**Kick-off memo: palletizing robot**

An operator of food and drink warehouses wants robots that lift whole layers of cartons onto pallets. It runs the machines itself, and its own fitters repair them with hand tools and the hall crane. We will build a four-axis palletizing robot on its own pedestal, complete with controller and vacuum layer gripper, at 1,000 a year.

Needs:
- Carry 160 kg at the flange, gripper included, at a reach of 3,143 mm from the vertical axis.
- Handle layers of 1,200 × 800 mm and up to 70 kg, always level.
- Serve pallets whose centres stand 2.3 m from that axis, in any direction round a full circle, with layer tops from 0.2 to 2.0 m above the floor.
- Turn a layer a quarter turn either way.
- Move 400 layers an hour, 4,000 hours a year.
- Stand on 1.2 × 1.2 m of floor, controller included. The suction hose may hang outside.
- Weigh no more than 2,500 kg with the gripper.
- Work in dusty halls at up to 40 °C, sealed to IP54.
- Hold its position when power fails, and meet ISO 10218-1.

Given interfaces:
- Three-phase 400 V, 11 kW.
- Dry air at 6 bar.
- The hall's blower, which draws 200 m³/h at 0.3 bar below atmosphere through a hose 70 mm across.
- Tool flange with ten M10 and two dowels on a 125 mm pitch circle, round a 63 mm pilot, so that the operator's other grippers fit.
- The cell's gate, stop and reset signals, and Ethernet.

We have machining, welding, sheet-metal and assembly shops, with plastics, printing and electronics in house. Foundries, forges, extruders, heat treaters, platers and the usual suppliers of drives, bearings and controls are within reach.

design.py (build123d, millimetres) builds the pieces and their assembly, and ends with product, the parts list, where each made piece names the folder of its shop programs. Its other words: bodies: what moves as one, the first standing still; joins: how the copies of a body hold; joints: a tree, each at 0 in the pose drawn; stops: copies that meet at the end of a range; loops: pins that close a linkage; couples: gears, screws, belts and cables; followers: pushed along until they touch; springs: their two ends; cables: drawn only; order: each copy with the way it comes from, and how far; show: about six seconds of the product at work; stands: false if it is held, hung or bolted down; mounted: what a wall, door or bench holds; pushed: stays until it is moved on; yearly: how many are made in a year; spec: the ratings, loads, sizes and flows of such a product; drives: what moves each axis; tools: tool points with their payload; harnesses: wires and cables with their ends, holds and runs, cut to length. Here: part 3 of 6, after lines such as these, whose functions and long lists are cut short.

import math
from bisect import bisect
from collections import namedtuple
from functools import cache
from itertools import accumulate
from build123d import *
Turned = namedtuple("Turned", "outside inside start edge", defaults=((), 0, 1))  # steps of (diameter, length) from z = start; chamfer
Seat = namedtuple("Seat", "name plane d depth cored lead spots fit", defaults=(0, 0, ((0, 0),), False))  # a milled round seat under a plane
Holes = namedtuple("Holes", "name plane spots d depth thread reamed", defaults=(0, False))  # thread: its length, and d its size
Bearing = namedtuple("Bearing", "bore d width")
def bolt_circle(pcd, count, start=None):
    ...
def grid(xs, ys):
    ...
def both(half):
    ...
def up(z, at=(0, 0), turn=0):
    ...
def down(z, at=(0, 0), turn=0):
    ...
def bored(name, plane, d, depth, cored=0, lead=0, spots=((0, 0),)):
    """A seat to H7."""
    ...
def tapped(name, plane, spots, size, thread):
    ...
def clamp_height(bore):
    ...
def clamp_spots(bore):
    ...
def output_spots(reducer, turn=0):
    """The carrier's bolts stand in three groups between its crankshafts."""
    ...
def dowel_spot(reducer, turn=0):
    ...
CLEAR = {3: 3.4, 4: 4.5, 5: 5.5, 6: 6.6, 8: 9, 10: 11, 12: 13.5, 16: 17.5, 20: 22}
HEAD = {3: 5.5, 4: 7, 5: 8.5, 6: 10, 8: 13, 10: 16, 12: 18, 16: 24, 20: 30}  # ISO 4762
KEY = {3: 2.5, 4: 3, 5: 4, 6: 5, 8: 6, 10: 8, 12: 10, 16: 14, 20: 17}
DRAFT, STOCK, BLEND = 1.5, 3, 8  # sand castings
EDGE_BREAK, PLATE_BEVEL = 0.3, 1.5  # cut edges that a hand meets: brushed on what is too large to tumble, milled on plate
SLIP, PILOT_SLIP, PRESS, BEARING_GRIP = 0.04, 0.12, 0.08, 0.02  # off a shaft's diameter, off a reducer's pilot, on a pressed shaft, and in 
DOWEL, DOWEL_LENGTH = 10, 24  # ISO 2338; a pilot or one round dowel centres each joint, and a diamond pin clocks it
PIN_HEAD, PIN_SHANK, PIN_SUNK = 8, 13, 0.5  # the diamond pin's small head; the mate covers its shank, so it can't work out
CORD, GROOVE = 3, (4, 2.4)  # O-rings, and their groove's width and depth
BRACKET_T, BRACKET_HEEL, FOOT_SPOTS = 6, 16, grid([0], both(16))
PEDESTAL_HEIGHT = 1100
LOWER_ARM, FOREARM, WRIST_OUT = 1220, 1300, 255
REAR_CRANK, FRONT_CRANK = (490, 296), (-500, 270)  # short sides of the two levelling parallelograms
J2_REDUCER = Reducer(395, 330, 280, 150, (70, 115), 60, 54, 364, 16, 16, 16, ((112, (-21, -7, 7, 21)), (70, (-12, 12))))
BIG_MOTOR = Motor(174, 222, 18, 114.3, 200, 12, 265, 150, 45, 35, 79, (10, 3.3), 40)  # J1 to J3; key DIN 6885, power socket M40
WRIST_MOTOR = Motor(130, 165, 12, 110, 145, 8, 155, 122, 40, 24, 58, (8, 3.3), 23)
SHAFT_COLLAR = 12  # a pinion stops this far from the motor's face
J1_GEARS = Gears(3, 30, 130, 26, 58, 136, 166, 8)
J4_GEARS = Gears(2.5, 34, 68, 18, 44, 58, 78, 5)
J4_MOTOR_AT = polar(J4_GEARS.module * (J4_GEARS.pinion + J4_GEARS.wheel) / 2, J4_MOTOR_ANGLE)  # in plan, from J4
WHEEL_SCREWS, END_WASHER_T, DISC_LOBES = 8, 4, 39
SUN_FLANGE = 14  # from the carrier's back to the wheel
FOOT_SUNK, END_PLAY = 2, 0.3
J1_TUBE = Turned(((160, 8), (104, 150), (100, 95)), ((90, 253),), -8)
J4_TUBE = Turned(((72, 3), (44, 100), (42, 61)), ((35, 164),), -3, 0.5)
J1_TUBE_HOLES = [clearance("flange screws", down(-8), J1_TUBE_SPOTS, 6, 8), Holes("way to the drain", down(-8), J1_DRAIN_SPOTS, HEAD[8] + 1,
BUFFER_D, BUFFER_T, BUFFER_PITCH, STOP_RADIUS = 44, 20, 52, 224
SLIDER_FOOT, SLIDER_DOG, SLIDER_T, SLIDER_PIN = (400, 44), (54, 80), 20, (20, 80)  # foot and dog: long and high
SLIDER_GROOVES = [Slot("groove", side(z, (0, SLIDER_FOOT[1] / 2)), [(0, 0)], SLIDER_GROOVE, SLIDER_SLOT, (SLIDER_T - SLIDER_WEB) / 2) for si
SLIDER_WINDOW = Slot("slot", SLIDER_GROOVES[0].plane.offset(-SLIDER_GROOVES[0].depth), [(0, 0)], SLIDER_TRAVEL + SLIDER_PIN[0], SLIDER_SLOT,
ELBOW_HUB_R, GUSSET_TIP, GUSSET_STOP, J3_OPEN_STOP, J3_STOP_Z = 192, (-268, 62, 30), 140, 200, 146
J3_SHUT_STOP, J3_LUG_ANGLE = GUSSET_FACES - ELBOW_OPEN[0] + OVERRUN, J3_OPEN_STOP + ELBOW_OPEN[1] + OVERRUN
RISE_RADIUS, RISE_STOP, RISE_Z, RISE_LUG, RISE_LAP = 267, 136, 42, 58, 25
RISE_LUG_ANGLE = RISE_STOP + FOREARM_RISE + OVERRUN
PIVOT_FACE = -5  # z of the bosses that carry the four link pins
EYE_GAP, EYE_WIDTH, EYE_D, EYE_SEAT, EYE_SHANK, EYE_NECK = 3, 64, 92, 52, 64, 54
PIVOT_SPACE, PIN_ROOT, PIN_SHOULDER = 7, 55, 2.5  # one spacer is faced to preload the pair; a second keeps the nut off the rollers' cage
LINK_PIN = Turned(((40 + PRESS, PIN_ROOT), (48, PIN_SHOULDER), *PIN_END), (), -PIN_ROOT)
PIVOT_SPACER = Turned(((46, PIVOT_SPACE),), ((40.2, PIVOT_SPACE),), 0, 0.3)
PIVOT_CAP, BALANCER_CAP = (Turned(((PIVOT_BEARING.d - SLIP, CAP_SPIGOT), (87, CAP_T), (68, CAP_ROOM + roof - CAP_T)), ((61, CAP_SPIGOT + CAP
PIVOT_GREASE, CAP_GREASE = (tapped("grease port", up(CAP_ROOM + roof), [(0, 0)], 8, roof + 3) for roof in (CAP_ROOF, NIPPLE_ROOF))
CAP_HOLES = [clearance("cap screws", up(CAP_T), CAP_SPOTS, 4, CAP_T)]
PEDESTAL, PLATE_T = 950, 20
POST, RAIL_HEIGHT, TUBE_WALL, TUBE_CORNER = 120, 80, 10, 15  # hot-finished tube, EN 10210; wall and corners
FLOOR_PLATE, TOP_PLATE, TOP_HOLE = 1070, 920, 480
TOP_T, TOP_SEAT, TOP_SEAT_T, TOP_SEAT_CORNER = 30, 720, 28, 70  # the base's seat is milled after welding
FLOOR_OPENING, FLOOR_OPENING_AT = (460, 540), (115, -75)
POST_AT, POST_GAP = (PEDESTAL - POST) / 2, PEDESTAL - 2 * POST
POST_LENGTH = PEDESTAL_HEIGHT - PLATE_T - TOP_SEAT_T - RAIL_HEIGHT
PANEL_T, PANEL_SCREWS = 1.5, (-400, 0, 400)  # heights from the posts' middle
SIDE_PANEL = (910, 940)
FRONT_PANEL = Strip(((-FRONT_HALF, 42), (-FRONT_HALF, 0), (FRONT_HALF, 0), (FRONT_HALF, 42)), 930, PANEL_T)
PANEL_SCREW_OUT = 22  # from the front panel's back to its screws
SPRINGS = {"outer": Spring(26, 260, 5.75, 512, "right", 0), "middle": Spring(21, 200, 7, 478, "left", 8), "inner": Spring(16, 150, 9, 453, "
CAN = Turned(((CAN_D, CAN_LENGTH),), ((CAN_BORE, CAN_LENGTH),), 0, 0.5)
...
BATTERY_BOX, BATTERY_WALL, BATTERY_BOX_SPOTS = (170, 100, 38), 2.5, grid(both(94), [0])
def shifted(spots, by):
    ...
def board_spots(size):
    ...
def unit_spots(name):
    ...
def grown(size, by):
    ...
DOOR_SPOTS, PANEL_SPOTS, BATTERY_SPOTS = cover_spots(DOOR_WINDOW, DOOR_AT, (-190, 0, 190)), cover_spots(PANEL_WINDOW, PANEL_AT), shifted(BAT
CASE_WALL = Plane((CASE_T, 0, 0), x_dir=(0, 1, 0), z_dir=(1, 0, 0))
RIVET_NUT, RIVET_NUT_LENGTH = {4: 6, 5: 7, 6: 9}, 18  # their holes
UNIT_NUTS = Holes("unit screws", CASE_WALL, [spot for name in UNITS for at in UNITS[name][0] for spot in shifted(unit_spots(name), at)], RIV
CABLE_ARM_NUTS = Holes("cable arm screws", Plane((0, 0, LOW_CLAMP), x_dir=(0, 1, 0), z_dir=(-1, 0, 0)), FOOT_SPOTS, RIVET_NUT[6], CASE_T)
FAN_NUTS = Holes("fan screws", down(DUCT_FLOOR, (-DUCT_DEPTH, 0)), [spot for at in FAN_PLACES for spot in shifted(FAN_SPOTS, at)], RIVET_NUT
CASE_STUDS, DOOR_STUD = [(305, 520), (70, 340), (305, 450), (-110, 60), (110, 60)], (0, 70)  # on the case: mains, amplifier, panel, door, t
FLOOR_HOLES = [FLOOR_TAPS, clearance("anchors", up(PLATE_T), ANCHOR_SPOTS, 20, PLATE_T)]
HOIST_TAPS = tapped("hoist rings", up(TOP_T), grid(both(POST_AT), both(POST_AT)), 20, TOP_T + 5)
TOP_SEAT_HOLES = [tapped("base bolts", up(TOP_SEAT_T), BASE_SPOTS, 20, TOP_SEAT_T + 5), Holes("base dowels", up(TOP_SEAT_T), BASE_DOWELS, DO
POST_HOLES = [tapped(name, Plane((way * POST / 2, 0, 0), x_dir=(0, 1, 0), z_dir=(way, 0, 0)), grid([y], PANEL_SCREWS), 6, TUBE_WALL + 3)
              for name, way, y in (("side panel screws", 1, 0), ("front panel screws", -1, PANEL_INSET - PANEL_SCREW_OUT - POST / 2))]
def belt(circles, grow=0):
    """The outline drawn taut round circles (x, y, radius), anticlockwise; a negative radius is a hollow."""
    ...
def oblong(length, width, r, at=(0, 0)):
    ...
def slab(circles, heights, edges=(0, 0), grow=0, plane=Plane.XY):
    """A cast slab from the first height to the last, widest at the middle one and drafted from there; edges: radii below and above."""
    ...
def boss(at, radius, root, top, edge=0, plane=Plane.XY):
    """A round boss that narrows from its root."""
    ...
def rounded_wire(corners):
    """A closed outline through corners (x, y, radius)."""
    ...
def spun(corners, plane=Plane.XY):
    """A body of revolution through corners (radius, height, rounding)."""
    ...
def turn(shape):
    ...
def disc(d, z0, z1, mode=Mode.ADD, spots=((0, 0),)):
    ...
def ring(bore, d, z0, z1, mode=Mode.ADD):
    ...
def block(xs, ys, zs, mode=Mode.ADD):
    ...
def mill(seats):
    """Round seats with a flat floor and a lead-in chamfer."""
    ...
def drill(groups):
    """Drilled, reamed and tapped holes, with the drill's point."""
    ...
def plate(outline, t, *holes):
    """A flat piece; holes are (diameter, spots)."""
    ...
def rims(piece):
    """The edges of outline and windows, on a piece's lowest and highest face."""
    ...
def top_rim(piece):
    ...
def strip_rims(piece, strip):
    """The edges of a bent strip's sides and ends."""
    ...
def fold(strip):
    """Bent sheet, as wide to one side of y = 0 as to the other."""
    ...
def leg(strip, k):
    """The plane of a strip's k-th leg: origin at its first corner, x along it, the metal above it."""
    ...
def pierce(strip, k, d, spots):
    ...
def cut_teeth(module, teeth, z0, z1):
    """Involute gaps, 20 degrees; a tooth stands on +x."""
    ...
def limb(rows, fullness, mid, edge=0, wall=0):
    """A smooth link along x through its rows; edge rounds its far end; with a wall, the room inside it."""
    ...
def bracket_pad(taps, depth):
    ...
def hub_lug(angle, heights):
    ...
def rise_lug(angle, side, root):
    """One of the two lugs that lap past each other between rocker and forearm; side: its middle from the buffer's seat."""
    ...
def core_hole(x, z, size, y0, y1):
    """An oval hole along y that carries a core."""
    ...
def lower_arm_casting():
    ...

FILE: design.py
def make_lower_arm():
    with BuildPart() as arm:
        add(lower_arm_casting())
        split(bisect_by=up(TUB_Z[2]), keep=Keep.BOTTOM)
        mill(ARM_SEATS)
        drill(ARM_HOLES)
    return arm.part


@cache
def forearm_skin():
    with BuildPart() as skin:
        add(limb(BEAM, BEAM_FULLNESS, FOREARM_PARTING, BEAM_END))
        add(slab(ELBOW_HUB, ELBOW_HUB_Z, (14, 12)))
        add(boss((0, 0), 162, 100, J3_MOTOR_FACE - STOCK))
        add(boss(PIPE_AT, PIPE_BOSS, 200, PIPE_FACE + STOCK))
        add(slab(NOSE, (*NOSE_Z[:2], NOSE_Z[2] + STOCK), (12, 0)))
        add([bracket_pad(BEAM_HOSE_TAPS, 30), slab(oblong(*SIDE_PAD, 14, SIDE_PAD_AT), (220, 220, SIDE_PAD_Z), (0, 2))])
        add(hub_lug(J3_LUG_ANGLE, (J3_STOP_Z - BUFFER_PITCH, FOREARM_PARTING, J3_STOP_Z + BUFFER_PITCH)))
        add(rise_lug(RISE_LUG_ANGLE, BUFFER_T + RISE_LUG / 2, 94))
    return skin.part


@cache
def forearm_core():
    """One core runs from the hump through the beam and out at the nose's opening."""
    top = NOSE_Z[2] + 30
    with BuildPart() as core:
        add(limb(BEAM, BEAM_FULLNESS, FOREARM_PARTING, BEAM_END, FOREARM_WALL))
        add(slab(GUSSET_ROOM, (102, FOREARM_PARTING, 200), (6, 6)))
        disc(352, 0, 300, Mode.SUBTRACT)
        disc(2 * PIPE_BOSS, 208, 300, Mode.SUBTRACT, [PIPE_AT])
        add(boss((0, 0), 16, 0, -38, 5, FOREARM_HOIST.plane), mode=Mode.SUBTRACT)
        add(slab(NOSE, (NOSE_FLOOR + STOCK, top, top), (5, 0), -9))
        add([boss(spot, 11, 120, NOSE_Z[2] + STOCK) for spot in NOSE_SCREWS], mode=Mode.SUBTRACT)
        add(slab(oblong(34, 60, 10, NOSE_CLAMP_AT), (120, 120, NOSE_CLAMP_Z)), mode=Mode.SUBTRACT)
        add([core_hole(x, FOREARM_PARTING, BEAM_WINDOW, -90, 80) for x in BEAM_WINDOWS])
    return core.part


@cache
def forearm_casting():
    with BuildPart() as casting:
        add(forearm_skin())
        add(forearm_core(), mode=Mode.SUBTRACT)
        add(boss((0, 0), 167, 250, J3_CASE_SEAT + STOCK), mode=Mode.SUBTRACT)
        add(boss((0, 0), 132, 170, J3_MOTOR_FACE + 33, 4), mode=Mode.SUBTRACT)  # J3 grease room
        add(boss((0, 0), 54, 120, 60), mode=Mode.SUBTRACT)
    return casting.part


def make_forearm():
    with BuildPart() as forearm:
        add(forearm_casting())
        split(bisect_by=up(NOSE_Z[2]), keep=Keep.BOTTOM)
        mill(FOREARM_SEATS)
        drill(FOREARM_HOLES)
    return forearm.part


def pocket_both_sides(circles, heights, web, grow=0):
    low, mid, high = heights
    add(slab(circles, (mid + web / 2, high + 1, high + 1), (6, 0), grow), mode=Mode.SUBTRACT)
    add(slab(circles, (low - 1, low - 1, mid - web / 2), (0, 6), grow), mode=Mode.SUBTRACT)


@cache
def rocker_casting():
    mid = ROCKER_Z[1]
    with BuildPart() as casting:
        add(slab(ROCKER, ROCKER_Z, (6, 8)))
        for pocket in ROCKER_POCKETS:
            pocket_both_sides(pocket, ROCKER_Z, ROCKER_WEB)
        add(slab([(0, 0, 174)], (ROCKER_FACE - STOCK, mid, ROCKER_Z[2] + 2)))
        add([bracket_pad(ROCKER_HOSE_TAPS, 26), rise_lug(RISE_STOP, -RISE_LUG / 2, mid)])
        add([boss(tip, 41, mid, PIVOT_FACE + STOCK) for tip in (REAR_CRANK, FRONT_CRANK)])
        add([boss(at, r, mid + side * 40, mid) for at, r in (((0, 0), 146), (REAR_CRANK, 17), (FRONT_CRANK, 17)) for side in (-1, 1)], mode=Mode.SUBTRACT)
    return casting.part


def make_rocker():
    with BuildPart() as rocker:
        add(rocker_casting())
        mill(ROCKER_SEATS)
        drill(ROCKER_HOLES)
    return rocker.part


@cache
def rear_link_casting():
    heights, inner = (3, EYE_WIDTH / 2, EYE_WIDTH - 3), LINK_HALF - LINK_BOW
    knees = (LINK_KNEE, LOWER_ARM - LINK_KNEE)
    outline = [(0, 0, LINK_EYE), *((x, -LINK_BOW, LINK_HALF) for x in knees), (LOWER_ARM, 0, LINK_EYE), (knees[1] - 50, inner + 60, -60), (knees[0] + 50, inner + 60, -60)]
    with BuildPart() as casting:
        add(slab(outline, heights, (7, 7)))
        for side in (-1, 1):  # two recesses and the cross rib between them
            length = LOWER_ARM / 2 - LINK_KNEE
            pocket_both_sides(oblong(length, 2 * (LINK_HALF - LINK_RIM), 30, (LOWER_ARM / 2 + side * (length + LINK_RIM) / 2, -LINK_BOW)), heights, LINK_WEB)
        add(bracket_pad(LINK_HOSE_TAPS, 28))
        add([slab([(*end, 46)], (-STOCK, heights[1], EYE_WIDTH + STOCK)) for end in LINK_ENDS])
    return casting.part


def make_rear_link():
    with BuildPart() as link:
        add(rear_link_casting())
        mill(LINK_SEATS)
        drill(LINK_HOLES)
    return link.part


@cache
def eye_casting(shank):
    mid = EYE_WIDTH / 2
    with BuildPart() as casting:
        add(slab([(0, 0, EYE_D / 2 + 2), *((shank - 6, y, 6) for y in both(EYE_NECK / 2))], (1, mid, EYE_WIDTH - 1), (3, 3)))
        add(slab([(0, 0, EYE_D / 2 - 1.5)], (-STOCK, mid, EYE_WIDTH + STOCK)))
        add([boss((0, 0), 28, mid + side * 40, mid) for side in (-1, 1)], mode=Mode.SUBTRACT)
    return casting.part


def make_rod_eye():
    with BuildPart() as eye:
        add(eye_casting(EYE_SHANK))
        mill(EYE_SEATS)
        drill(EYE_HOLES)
    return eye.part


def make_balancer_eye():
    with BuildPart() as eye:
        add(eye_casting(BALANCER_SHANK + STOCK))
        mill([*EYE_SEATS, EYE_SHOULDER])
        drill([*EYE_HOLES, EYE_ROD_TAP])
    return eye.part


@cache
def wrist_casting():
    with BuildPart() as casting:
        add(slab(GEAR_CASE, GEAR_CASE_Z, (0, 5), plane=WRIST_PLAN))
        add(slab(KNUCKLE, KNUCKLE_Z, (6, 6)))
        add(slab(WRIST_DECK, (WRIST_DECK_Z, 160, 160), (5, 0), plane=WRIST_PLAN), mode=Mode.SUBTRACT)
        add(slab([(0, 0, 65)], (KNUCKLE_BACK - STOCK, KNUCKLE_Z[1], KNUCKLE_FRONT + STOCK)))
        add(slab(HORN, HORN_Z, (8, 6)))
        add(boss(FRONT_CRANK, 48, HORN_Z[1], PIVOT_FACE + STOCK))
        add(slab(HORN_RIB, (-8, 0, 8), (4, 4), plane=Plane((HORN_RIB_X, 0, 0), x_dir=(0, 0, -1), z_dir=(1, 0, 0))))
        add([bracket_pad(BRACKET_TAPS, 22), bracket_pad(WRIST_CLAMP_TAPS, 55)])
        add([boss(spot, 11, GEAR_CASE_Z[1] - 6, WRIST_DECK_Z - 5, 5, WRIST_PLAN) for spot in CASE_RIBS])
        add(spun(WRIST_ROOM, WRIST_PLAN), mode=Mode.SUBTRACT)
        add(boss(J4_MOTOR_AT, 52, 110, 27, 4, WRIST_PLAN), mode=Mode.SUBTRACT)  # the pinion's well
        add(slab(KNUCKLE_POCKET, (-50, -50, 88), (0, 8), plane=WRIST_PLAN), mode=Mode.SUBTRACT)
        add(boss(FRONT_CRANK, 17, PIVOT_FACE + 10, PIVOT_FACE - PIN_ROOT, 5), mode=Mode.SUBTRACT)
        disc(82, 0, 130, Mode.SUBTRACT)
    return casting.part


def make_wrist_housing():
    with BuildPart() as housing:
        add(wrist_casting())
        mill(WRIST_SEATS)
        drill(WRIST_HOLES)
    return housing.part


# ---------------------------------------------------------------- pedestal and controller case


def rectangle(size, r, at=(0, 0)):
    return belt(oblong(*size, r, at))


def floor_outline():
    return rectangle((FLOOR_PLATE, FLOOR_PLATE), 30)


def top_outline():
    return rectangle((TOP_PLATE, TOP_PLATE), 20)


def make_floor_plate():
    with BuildPart() as floor_plate:
        with BuildSketch():
            add(Face(floor_outline()))
            with Locations(FLOOR_OPENING_AT):
                RectangleRounded(*FLOOR_OPENING, 60, mode=Mode.SUBTRACT)
        extrude(amount=PLATE_T)
        chamfer(top_rim(floor_plate), PLATE_BEVEL)
        drill(FLOOR_HOLES)
    return floor_plate.part


def make_top_plate():
    with BuildPart() as top_plate:
        plate(top_outline(), TOP_T, (TOP_HOLE, [(0, 0)]))
        chamfer(top_rim(top_plate), PLATE_BEVEL)
        with BuildSketch(up(TOP_SEAT_T)):
            RectangleRounded(TOP_SEAT, TOP_SEAT, TOP_SEAT_CORNER)
        extrude(amount=TOP_T, mode=Mode.SUBTRACT)
        drill([HOIST_TAPS, *TOP_SEAT_HOLES])
    return top_plate.part


def box_tube(height, length, holes=(), edge=0):
    with BuildPart() as tube:
        with BuildSketch():
            RectangleRounded(POST, height, TUBE_CORNER)
            RectangleRounded(POST - 2 * TUBE_WALL, height - 2 * TUBE_WALL, TUBE_CORNER - TUBE_WALL, mode=Mode.SUBTRACT)
        extrude(amount=length / 2, both=True)
        if edge:
            chamfer(rims(tube), edge)
        drill(holes)
    return tube.part

def make_post():
    return box_tube(POST, POST_LENGTH, POST_HOLES)


def make_side_rail():
    return box_tube(RAIL_HEIGHT, PEDESTAL, edge=EDGE_BREAK)


def make_cross_rail():
    return box_tube(RAIL_HEIGHT, POST_GAP, [RAIL_TAPS])


def make_side_panel():
    with BuildPart() as panel:
        plate(rectangle(SIDE_PANEL, 5), PANEL_T, (CLEAR[10], grid(both(POST_AT), PANEL_SCREWS)))
        chamfer(rims(panel), EDGE_BREAK)
    return panel.part


def make_front_panel():
    with BuildPart() as panel:
        fold(FRONT_PANEL)
        chamfer(strip_rims(panel, FRONT_PANEL), EDGE_BREAK)
        pierce(FRONT_PANEL, 0, 7, grid([FRONT_PANEL.path[0][1] - PANEL_SCREW_OUT], PANEL_SCREWS))
        pierce(FRONT_PANEL, 2, 7, grid([PANEL_SCREW_OUT], PANEL_SCREWS))
    return panel.part


def make_controller_case():
    def on_back(spots):
        return [(CASE_HEIGHT - high, across) for across, high in spots]

    with BuildPart() as case:
        fold(CASE)
        with BuildSketch(CASE_WALL):
            for name, window in SINK_WINDOWS.items():
                with Locations(*UNITS[name][0]):
                    RectangleRounded(*window, WINDOW_CORNER)
        extrude(amount=-CASE_T, mode=Mode.SUBTRACT)
        pierce(CASE, 1, STANDOFF_D, on_back(shifted(board_spots(STOP_BOARD), STOP_BOARD_AT)))
        pierce(CASE, 1, CABLE_PORT, on_back([CABLE_PORT_AT]))
        pierce(CASE, 1, MAINS_PORT + 0.5, on_back([PRIMARY_AT, SECONDARY_AT]))
        pierce(CASE, 1, SOCKET_THREAD + 0.4, on_back([FAN_PORT_AT]))
        pierce(CASE, 1, UNIT_NUTS.d, on_back(UNIT_NUTS.spots))
        pierce(CASE, 1, CABLE_ARM_NUTS.d, on_back(shifted(FOOT_SPOTS, (0, LOW_CLAMP))))
        pierce(CASE, 1, 6, on_back(CASE_STUDS))
        pierce(CASE, 2, CLEAR[8], [(deep, across) for across, deep in CASE_FEET])
    return case.part


def make_controller_side():
    with BuildPart() as side_wall:
        plate(rounded_wire([(*corner, r) for corner, r in zip(CASE.path, (0, 2 * CASE_T, 2 * CASE_T, 0))]), CASE_T)
    return side_wall.part


def make_controller_frame():
    with BuildPart() as frame:
        with BuildSketch():
            RectangleRounded(CASE_WIDTH + 2 * CASE_T, CASE_HEIGHT, 2, align=(Align.CENTER, Align.MIN))
            for window, at in ((DOOR_WINDOW, DOOR_AT), (PANEL_WINDOW, PANEL_AT)):
                with Locations(at):
                    RectangleRounded(*window, WINDOW_CORNER, mode=Mode.SUBTRACT)
            with Locations(*DOOR_SPOTS, *PANEL_SPOTS):
                Circle(RIVET_NUT[6] / 2, mode=Mode.SUBTRACT)
        extrude(amount=CASE_T)
        chamfer(rims(frame), EDGE_BREAK)
    return frame.part


def make_operator_panel():
    with BuildPart() as panel:
        plate(rectangle(grown(PANEL_WINDOW, COVER_LAP), 6, PANEL_AT), CASE_T, (7, PANEL_SPOTS), (6, [PANEL_STUD]),
              (PANEL_HOLE, [BUTTON_AT, MODE_AT, BREAKER_AT]), (SWITCH_PEG_D, shifted(SWITCH_PEG, BUTTON_AT) + shifted(SWITCH_PEG, MODE_AT)), (CLEAR[4], shifted(BREAKER_SPOTS, BREAKER_AT)),
              (MAINS_PORT + 0.5, [MAINS_PORT_AT, PENDANT_PORT_AT, NETWORK_PORT_AT]), (SOCKET_THREAD + 0.4, [GATE_PORT_AT]), (AIR_THREAD + 0.4, [AIR_PORT_AT]),
              (BATTERY_PORT, [BATTERY_PORT_AT]), (STANDOFF_D, shifted(board_spots(BATTERY_BOARD), BATTERY_AT)), (RIVET_NUT[6], BATTERY_SPOTS))
        chamfer(rims(panel), EDGE_BREAK)
    return panel.part


def make_controller_door():
    with BuildPart() as door:
        plate(rectangle(grown(DOOR_WINDOW, COVER_LAP), 6, DOOR_AT), DOOR_T, (7, DOOR_SPOTS), (6, [DOOR_STUD]))
        chamfer(rims(door), EDGE_BREAK)
    return door.part


def make_air_duct():
    with BuildPart() as duct:
        fold(DUCT)
        pierce(DUCT, 2, FAN - 8, FAN_PLACES)
        pierce(DUCT, 2, FAN_NUTS.d, FAN_NUTS.spots)
    return duct.part


def make_duct_cheek():
    corners = (*DUCT.path, (0, CASE_HEIGHT), (CASE_DEPTH, CASE_HEIGHT))
    with BuildPart() as cheek:
        plate(rounded_wire([(*corner, r) for corner, r in zip(corners, (0, 2 * DUCT_T, 2 * DUCT_T, 0, 2 * CASE_T, 0))]), DUCT_T)
    return cheek.part


def make_battery_box():
    length, width, height = BATTERY_BOX
    with BuildPart() as box:
        add(slab(oblong(length, width, 10), (0, 0, height), (0, 5)))
        plate(rectangle((length + 34, 24), 8), BATTERY_WALL, (CLEAR[6], BATTERY_BOX_SPOTS))
        add(slab(oblong(length, width, 10), (0, 0, height - BATTERY_WALL), (0, 5 - BATTERY_WALL), -BATTERY_WALL), mode=Mode.SUBTRACT)
    return box.part


def bare_board(size, *holes):
    with BuildPart() as board:
        plate(rectangle(size, BOARD_CORNER), BOARD_T, (3.2, board_spots(size)), *holes)
    return board.part


def make_stop_board():
    return bare_board(STOP_BOARD)


def make_battery_board():
    return bare_board(BATTERY_BOARD, (PEG_D, [holder * Pos(peg) for holder in CELL_HOLDERS for peg in HOLDER_PEGS]))


# ---------------------------------------------------------------- turned pieces


def turned(shape, holes=(), seats=()):
    with BuildPart() as piece:
        turn(shape)
        mill(seats)
        drill(holes)
    return piece.part


def make_j1_cable_tube():
    return turned(J1_TUBE, J1_TUBE_HOLES)


def make_j4_cable_tube():
    return turned(J4_TUBE)


def make_elbow_pipe():
    return turned(ELBOW_PIPE)


def make_link_pin():
    return turned(LINK_PIN)


def make_crank_pin():
    with BuildPart() as pin:
        turn(CRANK_PIN)
        fillet(pin.edges().filter_by(GeomType.CIRCLE).filter_by_position(Axis.Z, CRANK_FLANGE[1] - 0.1, CRANK_FLANGE[1] + 0.1).sort_by(SortBy.RADIUS)[0], CRANK_FILLET)
        drill([CRANK_BOLTS])
    return pin.part


def make_anchor_pin():
    return turned(ANCHOR_PIN, [ANCHOR_PIN_TAP])


def make_pivot_spacer():
    return turned(PIVOT_SPACER)


def make_pivot_cap():
    return turned(PIVOT_CAP, [*CAP_HOLES, PIVOT_GREASE])


def make_balancer_cap():
    return turned(BALANCER_CAP, [*CAP_HOLES, CAP_GREASE])


def make_wrist_pin():
    return turned(WRIST_PIN, WRIST_PIN_HOLES)


def make_wrist_spacer():
    return turned(WRIST_SPACER)


def make_wrist_cap():
    return turned(WRIST_CAP, WRIST_CAP_HOLES)


def make_rocker_sleeve():
    return turned(SLEEVE, SLEEVE_HOLES, [SLEEVE_WINDOW])


def make_tool_flange():
    return turned(TOOL_FLANGE, FLANGE_HOLES, FLANGE_SEATS)


def make_balancer_tube():
    return turned(CAN, CAN_TAPS)


def make_balancer_front():
    return turned(CAN_FRONT, [CAN_BOLTS, CAN_VENT, CAN_HOIST, BUSH_GREASE, BUSH_DUCT])


def make_balancer_rear():
    return turned(CAN_REAR, [CAN_BOLTS, CAN_HOIST, JACK_TAPS])


def make_rod_bush():
    return turned(ROD_BUSH)


def make_piston_rod():
    return turned(PISTON_ROD)


def make_piston():
    return turned(PISTON, [PISTON_PEGS])


def coil_spring(which):
    """Its ends are closed and ground."""
    wire, outside = SPRINGS[which][:2]
    with BuildPart() as spring:
        ring(outside - 2 * wire, outside, 0, SPRING_LENGTHS[which])
    return spring.part


def make_outer_spring():
    return coil_spring("outer")


def make_middle_spring():
    return coil_spring("middle")


def make_inner_spring():
    return coil_spring("inner")


# ---------------------------------------------------------------- gears


def pinion_blank(gears, motor):
    """Teeth from z = 0; the hub runs up to the motor shaft's collar."""
    length = motor.shaft_length - SHAFT_COLLAR + 1
    return Turned(((gears.module * (gears.pinion + 2), gears.width + 5), (gears.hub, length - gears.width - 5)), ((motor.shaft, length),), 0, 0.5)


def wheel_blank(gears):
    return Turned(((gears.module * (gears.wheel + 2), gears.width),), ((gears.pilot, gears.width),), 0, 0.5)


def wheel_holes(gears):
    return Holes("wheel screws", up(gears.width), bolt_circle(gears.pcd, WHEEL_SCREWS), CLEAR[gears.bolt], gears.width + 1)


def keyway(motor, z0, z1):
    width, depth = motor.key
    block((0, motor.shaft / 2 + depth), both(width / 2), (z0, z1), Mode.SUBTRACT)


def pinion(gears, motor):
    blank = pinion_blank(gears, motor)
    with BuildPart() as gear:
        turn(blank)
        keyway(motor, 0, motor.shaft_length)
        cut_teeth(gears.module, gears.pinion, -1, blank.outside[0][1] + 1)
    return gear.part


def wheel(gears):
    with BuildPart() as gear:
        turn(wheel_blank(gears))
        drill([wheel_holes(gears)])
        cut_teeth(gears.module, gears.wheel, -1, gears.width + 1)
    return gear.part


def make_j1_pinion():
    return pinion(J1_GEARS, BIG_MOTOR)


def make_j4_pinion():
    return pinion(J4_GEARS, WRIST_MOTOR)


def make_j1_wheel():
    return wheel(J1_GEARS)


def make_j4_wheel():
    return wheel(J4_GEARS)


# ---------------------------------------------------------------- rod, lids, rings and brackets


def make_levelling_rod():
    with BuildPart() as rod:
        ring(ROD_TUBE - 2 * ROD_WALL, ROD_TUBE, 0, FOREARM - 2 * EYE_SHANK)
        drill([ROD_VENT])
    return rod.part


def make_elbow_lid():
    with BuildPart() as lid:
        plate(belt(TUB, -5), LID_T, (7, TUB_SCREWS))
        chamfer(rims(lid), EDGE_BREAK)
    return lid.part


def make_wrist_lid():
    with BuildPart() as lid:
        plate(belt(NOSE, -2), LID_T, (7, NOSE_SCREWS))
    return lid.part


def make_entry_plate():
    with BuildPart() as entry:
        plate(rectangle(ENTRY_PLATE, 8, ENTRY_PLATE_AT), LID_T, (ENTRY_PORT, [(0, 0)]), (7, ENTRY_TAPS.spots))
    return entry.part


def make_stop_slider():
    (foot, low), (dog, high) = SLIDER_FOOT, SLIDER_DOG
    half = ((foot / 2, 0, 4), (foot / 2, low, 8), (dog / 2, low, 6), (dog / 2, high, 4))
    with BuildPart() as slider:
        plate(rounded_wire([*half, *((-x, y, r) for x, y, r in reversed(half))]), SLIDER_T)
        for slot in (*SLIDER_GROOVES, SLIDER_WINDOW):
            with BuildSketch(slot.plane):
                SlotOverall(slot.length, slot.width)
            extrude(amount=-slot.depth, mode=Mode.SUBTRACT)
    return slider.part


def make_outer_clamp_ring():
    return turned(OUTER_RING, OUTER_RING_HOLES)


def make_inner_clamp_ring():
    return turned(INNER_RING, INNER_RING_HOLES)


def hose_eye(strip):
    return strip.path[-1][1] - HOLDER_WIDTH / 2, 0


def hose_holder(strip, edge=0):
    with BuildPart() as holder:
        fold(strip)
        if edge:
            chamfer(strip_rims(holder, strip), edge)
        pierce(strip, 0, CLEAR[6], shifted(FOOT_SPOTS, (BRACKET_HEEL, 0)))
        pierce(strip, 1, HOSE_PORT, [hose_eye(strip)])
    return holder.part


def make_short_hose_holder():
    return hose_holder(SHORT_HOSE_HOLDER)


def make_hose_holder():
    return hose_holder(HOSE_HOLDER)


def make_long_hose_holder():
    return hose_holder(LONG_HOSE_HOLDER, EDGE_BREAK)


def make_hose_boom():
    return hose_holder(HOSE_BOOM, EDGE_BREAK)


def make_hose_guide():
    return turned(HOSE_GUIDE)


def bracket_taps(which):
    strip, k, place, bore = CABLE_BRACKETS[which]
    return tapped("clamp screws", Plane(leg(strip, k).location * place), clamp_spots(bore), 6, BRACKET_T + 3)


def cable_bracket(which, *ports):
    strip = CABLE_BRACKETS[which][0]
    with BuildPart() as bracket:
        fold(strip)
        for d, spots in ((CLEAR[6], shifted(FOOT_SPOTS, (-strip.path[0][0], 0))), *ports):
            pierce(strip, 0, d, spots)
        drill([bracket_taps(which)])
    return bracket.part


def make_cable_arm():
    return cable_bracket("arm")


def make_cable_mast():
    return cable_bracket("mast")


def make_cable_apron():
    return cable_bracket("apron")


def make_cable_stand():
    return cable_bracket("stand")


def make_junction_bracket():
    return cable_bracket("junction", (AIR_THREAD + 0.4, AIR_SPOTS), (SOCKET_THREAD + 0.4, [SOCKET_SPOT]))


# ---------------------------------------------------------------- gripper


def make_adapter_plate():
    with BuildPart() as adapter:
        plate(rectangle(ADAPTER, 25), ADAPTER_T, (TOOL_BORE, [(0, 0)]), (CLEAR[12], POST_SPOTS))
        chamfer(rims(adapter), EDGE_BREAK)
        drill(ADAPTER_HOLES)
    return adapter.part


def make_spreader_plate():
    with BuildPart() as spreader:
        plate(rectangle(SPREADER, 25), SPREADER_T, (CLEAR[12], POST_SPOTS))
        chamfer(rims(spreader), EDGE_BREAK)
        drill(SPREADER_HOLES)
    return spreader.part


def make_gripper_post():
    with BuildPart() as post:
        turn(GRIP_POST)
        hexagon(POST_FLATS, GRIP_POST.start, POST_HEIGHT, Mode.INTERSECT)
        drill([POST_TAP])
    return post.part


def make_box_pillar():
    return turned(PILLAR, PILLAR_HOLES)


def make_hose_spigot():
    return turned(SPIGOT, SPIGOT_HOLES)


def make_box_top():
    with BuildPart() as top:
        plate(rectangle(grown(BOX, -BOX_SEAM), 3), BOX_PLATE_T, (CLEAR[12], POST_SPOTS + PILLAR_SPOTS), (CLEAR[10], [SWITCH_AT]), (BLOW_OFF_D, [VALVE_AT]),
              *((d, shifted(spots, SPIGOT_AT)) for d, spots in ((SPIGOT.inside[0][0], [(0, 0)]), (BREATHER_D, [BREATHER_AT]), (16, [PILOT_AT]), (CLEAR[5], SPIGOT_SPOTS + BREATHER_SPOTS))))
        chamfer(rims(top), EDGE_BREAK)
        drill(BOX_TOP_HOLES)
    return top.part


def box_wall(length, holes):
    """An extruded wall along x, mitred at both ends; its outside faces +y."""
    with BuildPart() as wall:
        with BuildSketch(Plane.YZ):
            Polygon(*WALL_SECTION, align=None)
        extrude(amount=length, both=True)
        for end in both(1):
            split(bisect_by=Plane((end * length / 2, 0, 0), z_dir=(-end, 1, 0)))
        drill(holes)
    return wall.part


def make_long_wall():
    return box_wall(BOX[0], [*rim_taps(LONG_RIM), RUB_TAPS])


def make_short_wall():
    return box_wall(BOX[1], rim_taps(SHORT_RIM))


def make_rubbing_strip():
    with BuildPart() as strip:
        plate(rectangle(RUB_STRIP, 3), RUB_STRIP_T, (CLEAR[4], RUB_SPOTS))
        chamfer(rims(strip), EDGE_BREAK)
    return strip.part


def make_box_gasket():
    with BuildPart() as gasket:
        plate(rectangle((BOX[0] - 10, BOX[1] - 10), 3), GASKET_T, (6, RIM_SPOTS))
        with BuildSketch():
            RectangleRounded(BOX[0] - 48, BOX[1] - 48, 5)
        extrude(amount=GASKET_T, mode=Mode.SUBTRACT)
    return gasket.part


def make_valve_plate():
    """Each cell of the foam draws through a nozzle, which holds the leak of an open cell to 0.8 m3/h."""
    with BuildPart() as valve_plate:
        plate(rectangle(BOX, 3), BOX_PLATE_T)
        drill([NOZZLES])
        with Locations(down(0)), Locations(*VALVE_PLATE_SPOTS):
            CounterSinkHole(CLEAR[5] / 2, SUNK_HEAD / 2, counter_sink_angle=90)
    return valve_plate.part


def make_foam_pad():
    with BuildPart() as pad:
        plate(rectangle(BOX, FOAM_CORNER), FOAM_T, (CELL_D, CELL_SPOTS), (FOAM_ACCESS, VALVE_PLATE_SPOTS))
    return pad.part


# ---------------------------------------------------------------- bought: motors (z = 0 at the face, shaft toward -z)


def socket_mouths(motor):
    """The power and the encoder socket, both facing +x."""
    return (motor.square / 2 + 18, 0, motor.length - 28), (motor.cap / 2 + 12, 0, motor.length + motor.cap_length / 2)


def socket(plane, d, length):
    """A round socket whose mouth lies in the plane."""
    with BuildSketch(plane, mode=Mode.PRIVATE) as mouth:
        Circle(d / 2)
        Circle(d / 2 - 2, mode=Mode.SUBTRACT)
        Circle(d / 2 - 3.5)
    extrude(mouth.sketch, -length)


def journal(motor):
    return motor.shaft + 5


def motor_case(motor):
    wall = motor.square / 14
    with BuildPart() as case:
        block(both(motor.square / 2), both(motor.square / 2), (0, motor.length))
        disc(motor.corner, 0, motor.length, Mode.INTERSECT)
        disc(2.4 * HEAD[motor.bolt], motor.flange, motor.length, Mode.SUBTRACT, bolt_circle(motor.pcd + HEAD[motor.bolt], 4))
        disc(CLEAR[motor.bolt], 0, motor.flange, Mode.SUBTRACT, bolt_circle(motor.pcd, 4))
        disc(motor.pilot - SLIP, -5, 0)
        ring(round(motor.pilot) + 3, round(motor.pilot) + 3 + 2 * GROOVE[0], 0, GROOVE[1], Mode.SUBTRACT)
        disc(motor.square - 2 * wall, motor.flange + 4, motor.length - 20, Mode.SUBTRACT)
        disc(2 * journal(motor), 4, motor.length - 4, Mode.SUBTRACT)
        disc(journal(motor) + 1, -5, motor.length, Mode.SUBTRACT)
        mouth = socket_mouths(motor)[0]
        block((motor.square / 2 - 1, motor.square / 2 + 5), both(22), (mouth[2] - 22, mouth[2] + 22))
        socket(Plane(mouth, z_dir=(1, 0, 0)), motor.socket, 14)
    return case.part


def motor_bearing(motor):
    with BuildPart() as bearing:
        ring(journal(motor) + 0.06, 2 * journal(motor), 0, 16)
    return bearing.part


def motor_stator(motor):
    bore, outside = motor.square / 2, motor.square * 6 / 7
    with BuildPart() as stator:
        ring(bore + 8, outside - 10, motor.flange + 8, 0.68 * motor.length)
        ring(bore + 2, outside, motor.flange + 22, 0.68 * motor.length - 14)
    return stator.part


def motor_brake(motor):
    with BuildPart() as brake:
        ring(journal(motor) + 14, motor.square * 6 / 7, 0.7 * motor.length + 6.3, motor.length - 20)
    return brake.part


def motor_rotor(motor):
    width, depth = motor.key
    with BuildPart() as rotor:
        disc(motor.shaft - 0.02, -motor.shaft_length, 0)
        disc(journal(motor), -SHAFT_COLLAR, motor.length - 2)
        disc(journal(motor) + 8, 20.1, motor.length - 20.1)
        disc(motor.square / 2, motor.flange + 22, 0.68 * motor.length - 14)
        disc(0.7 * motor.square, 0.7 * motor.length, 0.7 * motor.length + 6)  # brake disc
        disc(12, 0, motor.length + 18)
        block((0, motor.shaft / 2 + depth - 0.3), both(width / 2 - 0.01), (4 - motor.shaft_length, -SHAFT_COLLAR - 4))
        disc(width, -motor.shaft_length, 24 - motor.shaft_length, Mode.SUBTRACT)
    return rotor.part


def motor_encoder(motor):
    with BuildPart() as encoder:
        disc(0.6 * motor.cap, motor.length, motor.length + motor.cap_length - 12)
        disc(12.2, motor.length, motor.length + 20, Mode.SUBTRACT)
    return encoder.part


def motor_cap(motor):
    with BuildPart() as cap:
        with BuildSketch(up(motor.length)):
            RegularPolygon(motor.cap / 2, 8, major_radius=False, rotation=22.5)
        extrude(amount=motor.cap_length)
        chamfer(cap.faces().sort_by(Axis.Z)[-1].edges(), 6)
        disc(motor.cap - 14, motor.length, motor.length + motor.cap_length - 5, Mode.SUBTRACT)
        socket(Plane(socket_mouths(motor)[1], z_dir=(1, 0, 0)), 16, 13)
    return cap.part


# ---------------------------------------------------------------- bought: cycloidal reducers (z = 0 at the carrier's face, input from +z

LAYERS = {"front": (0, 0.32), "front bearing": (0.18, 0.32), "disc": (0.33, 0.47), "second disc": (0.48, 0.62), "back": (0.63, 0.86), "back bearing": (0.63, 0.77), "spur": (0.88, 1)}


def layer(reducer, name):
    return [round(share * reducer.width) for share in LAYERS[name]]


def race(reducer):
    return round(reducer.carrier + 0.6 * (reducer.spigot - reducer.carrier))


def crank_spots(reducer):
    return bolt_circle((reducer.bore + reducer.carrier) / 2, 3, 0)


def crank_d(reducer):
    return round((reducer.carrier - reducer.bore) / 7)

def reducer_case(reducer, bolts_tapped=False, ports=()):
    low, high = reducer.flange
    with BuildPart() as case:
        ring(reducer.carrier + 4, reducer.spigot - PILOT_SLIP, 8, high + 12)
        ring(reducer.carrier + 4, max(reducer.spigot - 20, race(reducer) + 4), 8, max(high + 12, layer(reducer, "back bearing")[1] + 2))
        ring(reducer.carrier + 4, reducer.d, low, high)
        for name in ("front bearing", "back bearing"):
            disc(race(reducer), *layer(reducer, name), Mode.SUBTRACT)
        ring(reducer.spigot + 3, reducer.spigot + 3 + 2 * GROOVE[0], high - GROOVE[1], high, Mode.SUBTRACT)
        disc(reducer.carrier + 16, 8, 15, Mode.SUBTRACT)
        disc(reducer.bolt if bolts_tapped else CLEAR[reducer.bolt], low, high, Mode.SUBTRACT, bolt_circle(reducer.pcd, reducer.bolts))
        drill(ports)
    return case.part


def reducer_bearing(reducer):
    low, high = layer(reducer, "front bearing")
    with BuildPart() as bearing:
        ring(reducer.carrier + 0.04, race(reducer), 0, high - low - 1)
    return bearing.part


def reducer_seal(reducer):
    return shaft_seal(Bearing(reducer.carrier, reducer.carrier + 16, 7))


def carrier_posts(reducer, grow, zs, mode):
    disc(1.8 * crank_d(reducer) + grow, *zs, mode, bolt_circle((reducer.bore + reducer.carrier) / 2, 3))


def foot_seat(reducer, bearing):
    return layer(reducer, "back")[1] - FOOT_SUNK - bearing.width


def abutment(bearing):
    """How much of its diameter a shoulder may cover, and bear on one ring only."""
    return (bearing.d - bearing.bore) / 4


def reducer_carrier(reducer, foot=None):
    with BuildPart() as carrier:
        for name in ("front", "back"):
            ring(reducer.bore, reducer.carrier - SLIP, *layer(reducer, name))
        ring(reducer.carrier - PILOT_SLIP, reducer.carrier + 1, 0, 7, Mode.SUBTRACT)
        carrier_posts(reducer, 0, (1, layer(reducer, "back")[1]), Mode.ADD)
        if foot:
            ring(reducer.bore + 3, reducer.bore + 3 + 2 * GROOVE[0], 0, GROOVE[1], Mode.SUBTRACT)
            mill([bored("centre gear's bearing", up(layer(reducer, "back")[1]), foot.d, FOOT_SUNK + foot.width, lead=0.5),
                  Seat("inner ring relief", up(foot_seat(reducer, foot)), round(foot.d - abutment(foot)), 2)])
        else:
            disc(reducer.bore, 0, 8)
        disc(crank_d(reducer), 8, reducer.width, Mode.SUBTRACT, crank_spots(reducer))
        disc(reducer.out_bolt, 0, 2 * reducer.out_bolt + 2, Mode.SUBTRACT, output_spots(reducer))
        disc(DOWEL, 0, 14, Mode.SUBTRACT, dowel_spot(reducer))
    return carrier.part


def reducer_disc(reducer):
    low, high = layer(reducer, "disc")
    with BuildPart() as cycloid:
        ring(reducer.bore + 6, reducer.carrier + 2, 0, high - low - 1)
        disc(reducer.carrier / 24, 0, high, Mode.SUBTRACT, bolt_circle(reducer.carrier + 4, DISC_LOBES))
        disc(crank_d(reducer) + 10, 0, high, Mode.SUBTRACT, crank_spots(reducer))
        carrier_posts(reducer, 6, (0, high), Mode.SUBTRACT)
    return cycloid.part


def reducer_crank(reducer):
    with BuildPart() as crank:
        disc(crank_d(reducer), 8, reducer.width)
        disc(crank_d(reducer) + 10, layer(reducer, "disc")[0], layer(reducer, "second disc")[1])
        disc((reducer.bore + reducer.carrier) / 2 - reducer.sun - 1, *layer(reducer, "spur"))
    return crank.part


def centre_gear(reducer, gears, tube, roof, bearing, foot):
    """The hollow input of J1 and J4: it takes the wheel on its flange, and a bearing against a shoulder at each end."""
    face, seat, back, neck = reducer.width + SUN_FLANGE, foot_seat(reducer, foot), layer(reducer, "back")[1], roof - END_PLAY
    with BuildPart() as sun:
        disc(foot.bore - SLIP, seat + 0.5, back)
        disc(round(foot.bore + abutment(foot)), seat + foot.width, face)
        disc(reducer.sun, back, face)
        disc(gears.pcd + 2.5 * gears.bolt, reducer.width + 2, face)
        disc(gears.pilot - SLIP, face, neck)
        disc(bearing.bore + BEARING_GRIP, neck, neck + bearing.width - 1)
        disc(tube.outside[1][0] + 2, 0, roof + bearing.width, Mode.SUBTRACT)
        disc(gears.bolt, reducer.width + 2, face, Mode.SUBTRACT, bolt_circle(gears.pcd, WHEEL_SCREWS))
    return sun.part


def input_gear():
    """The input of J2 and J3, keyed on the motor's shaft; z = 0 at the motor's face."""
    end = -BIG_MOTOR.shaft_length - 1
    with BuildPart() as gear:
        disc(J2_REDUCER.sun, end - END_WASHER_T, -SHAFT_COLLAR)
        disc(BIG_MOTOR.shaft, end, 0, Mode.SUBTRACT)
        disc(CLEAR[10], end - END_WASHER_T, 0, Mode.SUBTRACT)
        keyway(BIG_MOTOR, end, 0)
    return gear.part


# ---------------------------------------------------------------- bought: standard parts


def hex_socket(across, top, depth):
    hexagon(across, top - depth, top, Mode.SUBTRACT)


def hexagon(across, z0, z1, mode=Mode.ADD):
    with BuildSketch(up(z0), mode=Mode.PRIVATE) as flats:
        RegularPolygon(across / 2, 6, major_radius=False)
    extrude(flats.sketch, z1 - z0, mode=mode)


@cache
def cap_screw(d, length):
    with BuildPart() as screw:
        disc(d, -length, 0)
        disc(HEAD[d], 0, d)
        hex_socket(KEY[d], d, 0.55 * d)
    return screw.part


@cache
def button_screw(d, length):
    head = {4: 7.6, 6: 10.5}[d]
    with BuildPart() as screw:
        add(spun(((0, -length, 0), (d / 2, -length, 0), (d / 2, 0, 0), (head / 2, 0, 0), (head / 2, 0.12 * d, 0), (0.4 * d, 0.55 * d, 0), (0, 0.55 * d, 0))))
        hex_socket({4: 2.5, 6: 4}[d], 0.55 * d, 0.33 * d)
    return screw.part


def sunk_screw(d, length):
    with BuildPart() as screw:
        add(spun(((0, -length, 0), (d / 2, -length, 0), (d / 2, (d - SUNK_HEAD) / 2, 0), (SUNK_HEAD / 2, 0, 0), (0, 0, 0))))
        hex_socket(3, 0, 2)
    return screw.part


@cache
def sleeve(bore, d, width):
    """Washers, bushes and standoffs."""
    with BuildPart() as piece:
        ring(bore, d, 0, width)
    return piece.part


def shaft_seal(size):
    """The lip is drawn as moulded, smaller than its shaft."""
    inner, outer, width = size.bore / 2, size.d / 2, size.width
    with BuildPart() as seal:
        add(spun([(*corner, 0) for corner in ((inner + 1, 0), (outer, 0), (outer, width), (outer - 2, width), (outer - 2, width - 2), (inner + 2, width - 2), (inner + 1, width - 1), (inner - 1, width - 3))]))
    return seal.part


def o_ring(spigot, wider=4):
    with BuildPart() as seal:
        Torus((round(spigot) + wider + CORD) / 2, CORD / 2)
    return seal.part


@cache
def bearing_ring(bearing, kind, outer):
    """The inner ring carries the rolling parts. A taper's cone widens toward +z."""
    middle, rise = (bearing.bore + bearing.d) / 4, (bearing.d - bearing.bore) / 10
    track = [(middle, 0), (middle + 1.6 * rise, bearing.width)] if kind == "taper" else [(middle - rise / 2, 0), (middle + rise, bearing.width / 2), (middle - rise / 2, bearing.width)]
    seat, play = (bearing.d / 2, 0.03) if outer else (bearing.bore / 2, 0)
    with BuildPart() as bearing_part:
        add(spun([(seat, 0, 0), *((r + play, z, 0) for r, z in track), (seat, bearing.width, 0)]))
    return bearing_part.part


def locknut(nut):
    with BuildPart() as slotted:
        ring(nut.bore, nut.d, 0, nut.width)
        with PolarLocations(nut.d / 2, 4):
            Box(5, 6, 2 * nut.width, mode=Mode.SUBTRACT)
    return slotted.part


def hex_nut(thread, across, height):
    with BuildPart() as nut:
        hexagon(across, 0, height)
        disc(thread, 0, height, Mode.SUBTRACT)
    return nut.part


def panel_nut(thread):
    return hex_nut(thread, thread + 4, 4)


def rivet_nut(thread, head=0):
    """Closed at its far end; z = 0 at the sheet's face."""
    with BuildPart() as nut:
        disc(RIVET_NUT[thread], -RIVET_NUT_LENGTH, 0)
        if head:
            disc(2 * thread, 0, head)
        disc(thread, 2 - RIVET_NUT_LENGTH, head, Mode.SUBTRACT)
    return nut.part


def bulkhead(thread, bore):
    """A union, socket or gland that passes a wall lying on z = 0."""
    with BuildPart() as fitting:
        hexagon(thread + 4, -5, 0)
        disc(thread, *both(BULKHEAD))
        disc(bore, *both(BULKHEAD), Mode.SUBTRACT)
    return fitting.part


def grease_nipple():
    with BuildPart() as nipple:
        add(spun(((0.8, -8, 0), (4, -8, 0), (4, 4, 0), (2.2, 7, 0), (3.3, 10, 0), (2, 12, 0), (0.8, 12, 0))))
        hexagon(10, 0, 4)
    return nipple.part


def flush_nipple():
    with BuildPart() as nipple:
        add(spun(((1, -6, 0), (4, -6, 0), (4, 0, 0), (5.5, 0, 0), (5.5, 3, 0), (3, 3, 0), (1, 1, 0))))
    return nipple.part


def diamond_pin():
    """Its head is relieved along x, and locates along y only."""
    with BuildPart() as pin:
        turn(Turned(((DOWEL + 0.02, PIN_SHANK), (PIN_HEAD - 0.01, DOWEL_LENGTH - PIN_SHANK)), edge=0.5))  # shank p6, head g6
        with BuildSketch(up(PIN_SHANK)):
            Circle(DOWEL)
            Polygon((3, 0), (0, 6), (-3, 0), (0, -6), mode=Mode.SUBTRACT)
        extrude(amount=DOWEL_LENGTH, mode=Mode.SUBTRACT)
    return pin.part


def buffer():
    with BuildPart() as rubber:
        add(spun(((0, -18, 0), (5, -18, 0), (5, 0, 0), (BUFFER_D / 2, 0, 0), (BUFFER_D / 2 - 2, BUFFER_T, 5), (0, BUFFER_T, 0))))
    return rubber.part


@cache
def cable_clamp(bore):
    """The harness runs along x."""
    height = clamp_height(bore)
    with BuildPart() as clamp:
        plate(rectangle((CLAMP_LENGTH, bore + 30), 4), 2 * height, (CLEAR[6], clamp_spots(bore)))
        with Locations((0, 0, height)):
            Cylinder(bore / 2, CLAMP_LENGTH, rotation=(0, 90, 0), mode=Mode.SUBTRACT)
    return clamp.part


def grommet(hole, bore, t):
    with BuildPart() as rubber:
        ring(bore, hole + 6, -t - 3, 3)
        ring(hole, hole + 8, -t, 0, Mode.SUBTRACT)
    return rubber.part


# ---------------------------------------------------------------- bought: electrics and pneumatics


def unit_port(name, port):
    """The mouth of a socket in a unit's top or underside."""
    across, side, out, _ = PORTS[name][port]
    return Plane((across, side * (UNITS[name][1][1] / 2 + 12), out), x_dir=(1, 0, 0), z_dir=(0, side, 0))


def wall_unit(name):
    width, height, depth = UNITS[name][1]
    with BuildPart() as unit:
        plate(rectangle((width, height + 4 * UNIT_EAR), 3), 3, (CLEAR[5], unit_spots(name)))
        block(both(width / 2), both(height / 2), (0, depth))
        if window := SINK_WINDOWS.get(name):
            add(Pos(0, 0, DOOR_GAP - DOOR_SEAL[1]) * foam_frame(window), mode=Mode.SUBTRACT)
            with Locations((0, 0, -SINK_DEPTH / 2)), GridLocations(FIN_PITCH, 0, FINS, 1):
                Box(FIN_T, window[1] - 4, SINK_DEPTH)
        for port, (*_, d) in PORTS[name].items():
            if d > 0:
                socket(unit_port(name, port), d, 13)
            else:
                with Locations(unit_port(name, port).location):
                    block(both(-d / 2), both(9), (-13, 0))
    return unit.part


def transformer_outlet(gland):
    """Its two cables leave it in line with their glands."""
    return Plane((TRANSFORMER_AT[0] - gland[0], TRANSFORMER[1] / 2 + 15, gland[1]), x_dir=(1, 0, 0), z_dir=(0, 1, 0))


def transformer():
    width, depth, height = TRANSFORMER
    with BuildPart() as unit:
        plate(rectangle((width, depth + 56), 5), 4, (CLEAR[8], TRANSFORMER_FEET))
        plate(rectangle((width - 4, depth), 16), height)
        with BuildSketch(transformer_outlet(PRIMARY_AT), transformer_outlet(SECONDARY_AT)):
            Circle(15)
        extrude(amount=-20)
    return unit.part


def fan():
    with BuildPart() as unit:
        plate(rectangle((FAN, FAN), 6), FAN_T, (FAN - 8, [(0, 0)]), (CLEAR[4], FAN_SPOTS))
        disc(46, 2, FAN_T - 2)
        with Locations((0, 0, FAN_T / 2)), PolarLocations(38, 7):
            Box(38, 1.5, 30, rotation=(35, 0, 0))
    return unit.part


def foam_frame(window):
    width, t = DOOR_SEAL
    with BuildPart() as strip:
        with BuildSketch():
            RectangleRounded(*grown(window, width), WINDOW_CORNER + width)
            RectangleRounded(*window, WINDOW_CORNER, mode=Mode.SUBTRACT)
        extrude(amount=t)
    return strip.part


def panel_switch(size, pegs=(), screws=()):
    """The contact block behind a wall, with its neck; z = 0 at the wall's front."""
    with BuildPart() as switch:
        block(both(size[0] / 2), both(size[1] / 2), (-CASE_T - size[2], -CASE_T))
        disc(22, -CASE_T, 10)
        if pegs:
            disc(SWITCH_PEG_D - 0.2, -CASE_T, -0.5, spots=pegs)
        if screws:
            disc(4, -CASE_T - 12, -CASE_T, Mode.SUBTRACT, screws)
    return switch.part


def stop_head():
    with BuildPart() as head:
        add(spun(((11, 0, 0), (15, 0, 0), (15, 18, 0), (20, 18, 0), (20, 32, 8), (0, 32, 0), (0, 11, 0), (11, 11, 0))))
    return head.part


def key_head():
    with BuildPart() as head:
        disc(30, 0, 16)
        block(both(1.2), both(11), (0, 40))
        disc(22, 0, 11, Mode.SUBTRACT)
    return head.part


def breaker_handle():
    with BuildPart() as handle:
        plate(rectangle((64, 64), 8), HANDLE_T, (CLEAR[4], BREAKER_SPOTS))
        block(both(7), both(28), (0, 36))
        disc(22, 0, 11, Mode.SUBTRACT)
    return handle.part


def vacuum_valve():
    """Hangs under the box's top, z = 0 at its face. It opens the box to the hose, as drawn, or shuts the hose and opens the box to the breather."""
    with BuildPart() as valve:
        block(both(55), (PILOT_AT[1] - 18, BREATHER_AT[1] + 38), (-80, 0))
        disc(70, -140, 0, spots=[BREATHER_AT])
        disc(SPIGOT.inside[0][0], -80, 0, Mode.SUBTRACT)
        disc(BREATHER_D, -40, 0, Mode.SUBTRACT, [BREATHER_AT])
        disc(5, -18, 0, Mode.SUBTRACT, SPIGOT_SPOTS + BREATHER_SPOTS)
        socket(PILOT_IN, 14, PILOT_IN.origin.Z + 1)
    return valve.part


def hose_clip():
    with BuildPart() as clip:
        ring(HOSE_CUFF.d - 0.6, HOSE_CUFF.d + 0.8, 0, 12)
        block(both(10), (-HOSE_CUFF.d / 2 - 11, -HOSE_CUFF.d / 2), (0, 12))
    return clip.part


def rod_strap():
    """A cable tie, its head on top."""
    with BuildPart() as strap:
        ring(ROD_STRAP.bore, ROD_STRAP.d, 0, ROD_STRAP.width)
        block(both(5), (-ROD_STRAP.d / 2 - 7, -ROD_TUBE / 2 - 0.3), (-1.3, ROD_STRAP.width + 1.3))
        block(both(5), (-ROD_STRAP.d / 2 - 5.7, -ROD_STRAP.d / 2 - 0.2), (0, ROD_STRAP.width), Mode.SUBTRACT)
    return strap.part


def valve_block():
    """Two coils throw the vacuum valve's pilot, which stays as it is when the power fails; the third blows into the box from above."""
    coil_top = VALVE_HEIGHT + VALVE_COIL.width
    with BuildPart() as valves:
        plate(rectangle((100, 100), 4), 7, (CLEAR[5], VALVE_SPOTS))
        block(both(48), both(35), (0, VALVE_HEIGHT))
        disc(VALVE_COIL.bore, 0, coil_top, spots=COIL_SPOTS)
        disc(VALVE_COIL.bore + 6, coil_top, coil_top + 5, spots=COIL_SPOTS)  # the coils' nuts
        for x, y in VALVE_PORTS:
            socket(Plane((x, y, PORT_HEIGHT), z_dir=(1, 0, 0)), 14, 13)
        socket(PILOT_OUT, 14, 13)
        disc(BLOW_OFF_D - 2, 0, 20, Mode.SUBTRACT)
    return valves.part


def io_module():
    with BuildPart() as module:
        plate(rectangle((220, 60), 4), 7, (CLEAR[5], MODULE_SPOTS))
        block(both(92), both(30), (0, 58))
        for x, y in MODULE_PORTS:
            socket(Plane((x, y, 30), z_dir=(x, 0, 0)), 14, 13)
    return module.part


def vacuum_switch():
    with BuildPart() as switch:
        ring(3, 10, -12, 0)
        hexagon(19, 0, 10)
        disc(32, 10, 62)
        socket(SWITCH_PORT, 11, 12)
    return switch.part


# ---------------------------------------------------------------- places


def side_view(at, angle=0):
    return Pos(at[0], 0, at[1]) * Rot(90, 0, 0) * Rot(0, 0, angle)


def over(frame, holes, lift=0):
    """A place above each of the holes."""
    return [frame * holes.plane.location * Pos(*spot, lift) for spot in holes.spots]


def lifted(frame, *heights):
    return [frame * Pos(0, 0, z) for z in heights]


def spread(frame, spots, z=0):
    return [frame * Pos(*spot, z) for spot in spots]


def clocking(frame, holes):
    """A diamond pin's place at the last of the holes, with x along the line to the pilot or dowel that centres the joint."""
    x, y = holes.spots[-1]
    return over(frame, holes)[-1] * Rot(0, 0, math.degrees(math.atan2(y, x)))


FLIP = Rot(180, 0, 0)
POST_MIDDLE = PLATE_T + POST_LENGTH / 2
RAIL_MIDDLE = PEDESTAL_HEIGHT - TOP_SEAT_T - RAIL_HEIGHT / 2
AT_POSTS = [Pos(sx * POST_AT, sy * POST_AT, POST_MIDDLE) * turn_over for sx, sy, turn_over in ((1, -1, Rot()), (-1, -1, Rot(0, 180, 0)), (1, 1, FLIP), (-1, 1, Rot(0, 0, 180)))]
AT_CROSS_RAILS = [Pos(0, y, RAIL_MIDDLE) * Rot(0, 0, 90) * Rot(90, 0, 0) for y in both(POST_AT)]
SIDE_FIXINGS = [place for k in (0, 2, 1, 3) for place in over(AT_POSTS[k], POST_HOLES[0])]
FRONT_FIXINGS = [place for post in AT_POSTS[:2] for place in over(post, POST_HOLES[1])]
AT_CASE = Pos(0, CASE_BACK, PLATE_T) * Rot(0, 0, 90)
AT_WALL, AT_DUCT = AT_CASE * CASE_WALL.location, AT_CASE * Pos(0, DUCT_AT)
AT_FRAME = AT_WALL * Pos(0, 0, CASE_DEPTH)  # its front
AT_DOOR, AT_FASCIA = lifted(AT_FRAME, DOOR_GAP, DOOR_GAP + CASE_T)  # the back of door and operator panel, and the panel's front
AT_UNITS, AT_FANS = {name: spread(AT_WALL, UNITS[name][0]) for name in UNITS}, spread(AT_DUCT * FAN_NUTS.plane.location, FAN_PLACES)
AT_BACK = AT_WALL * Pos(0, 0, -CASE_T)
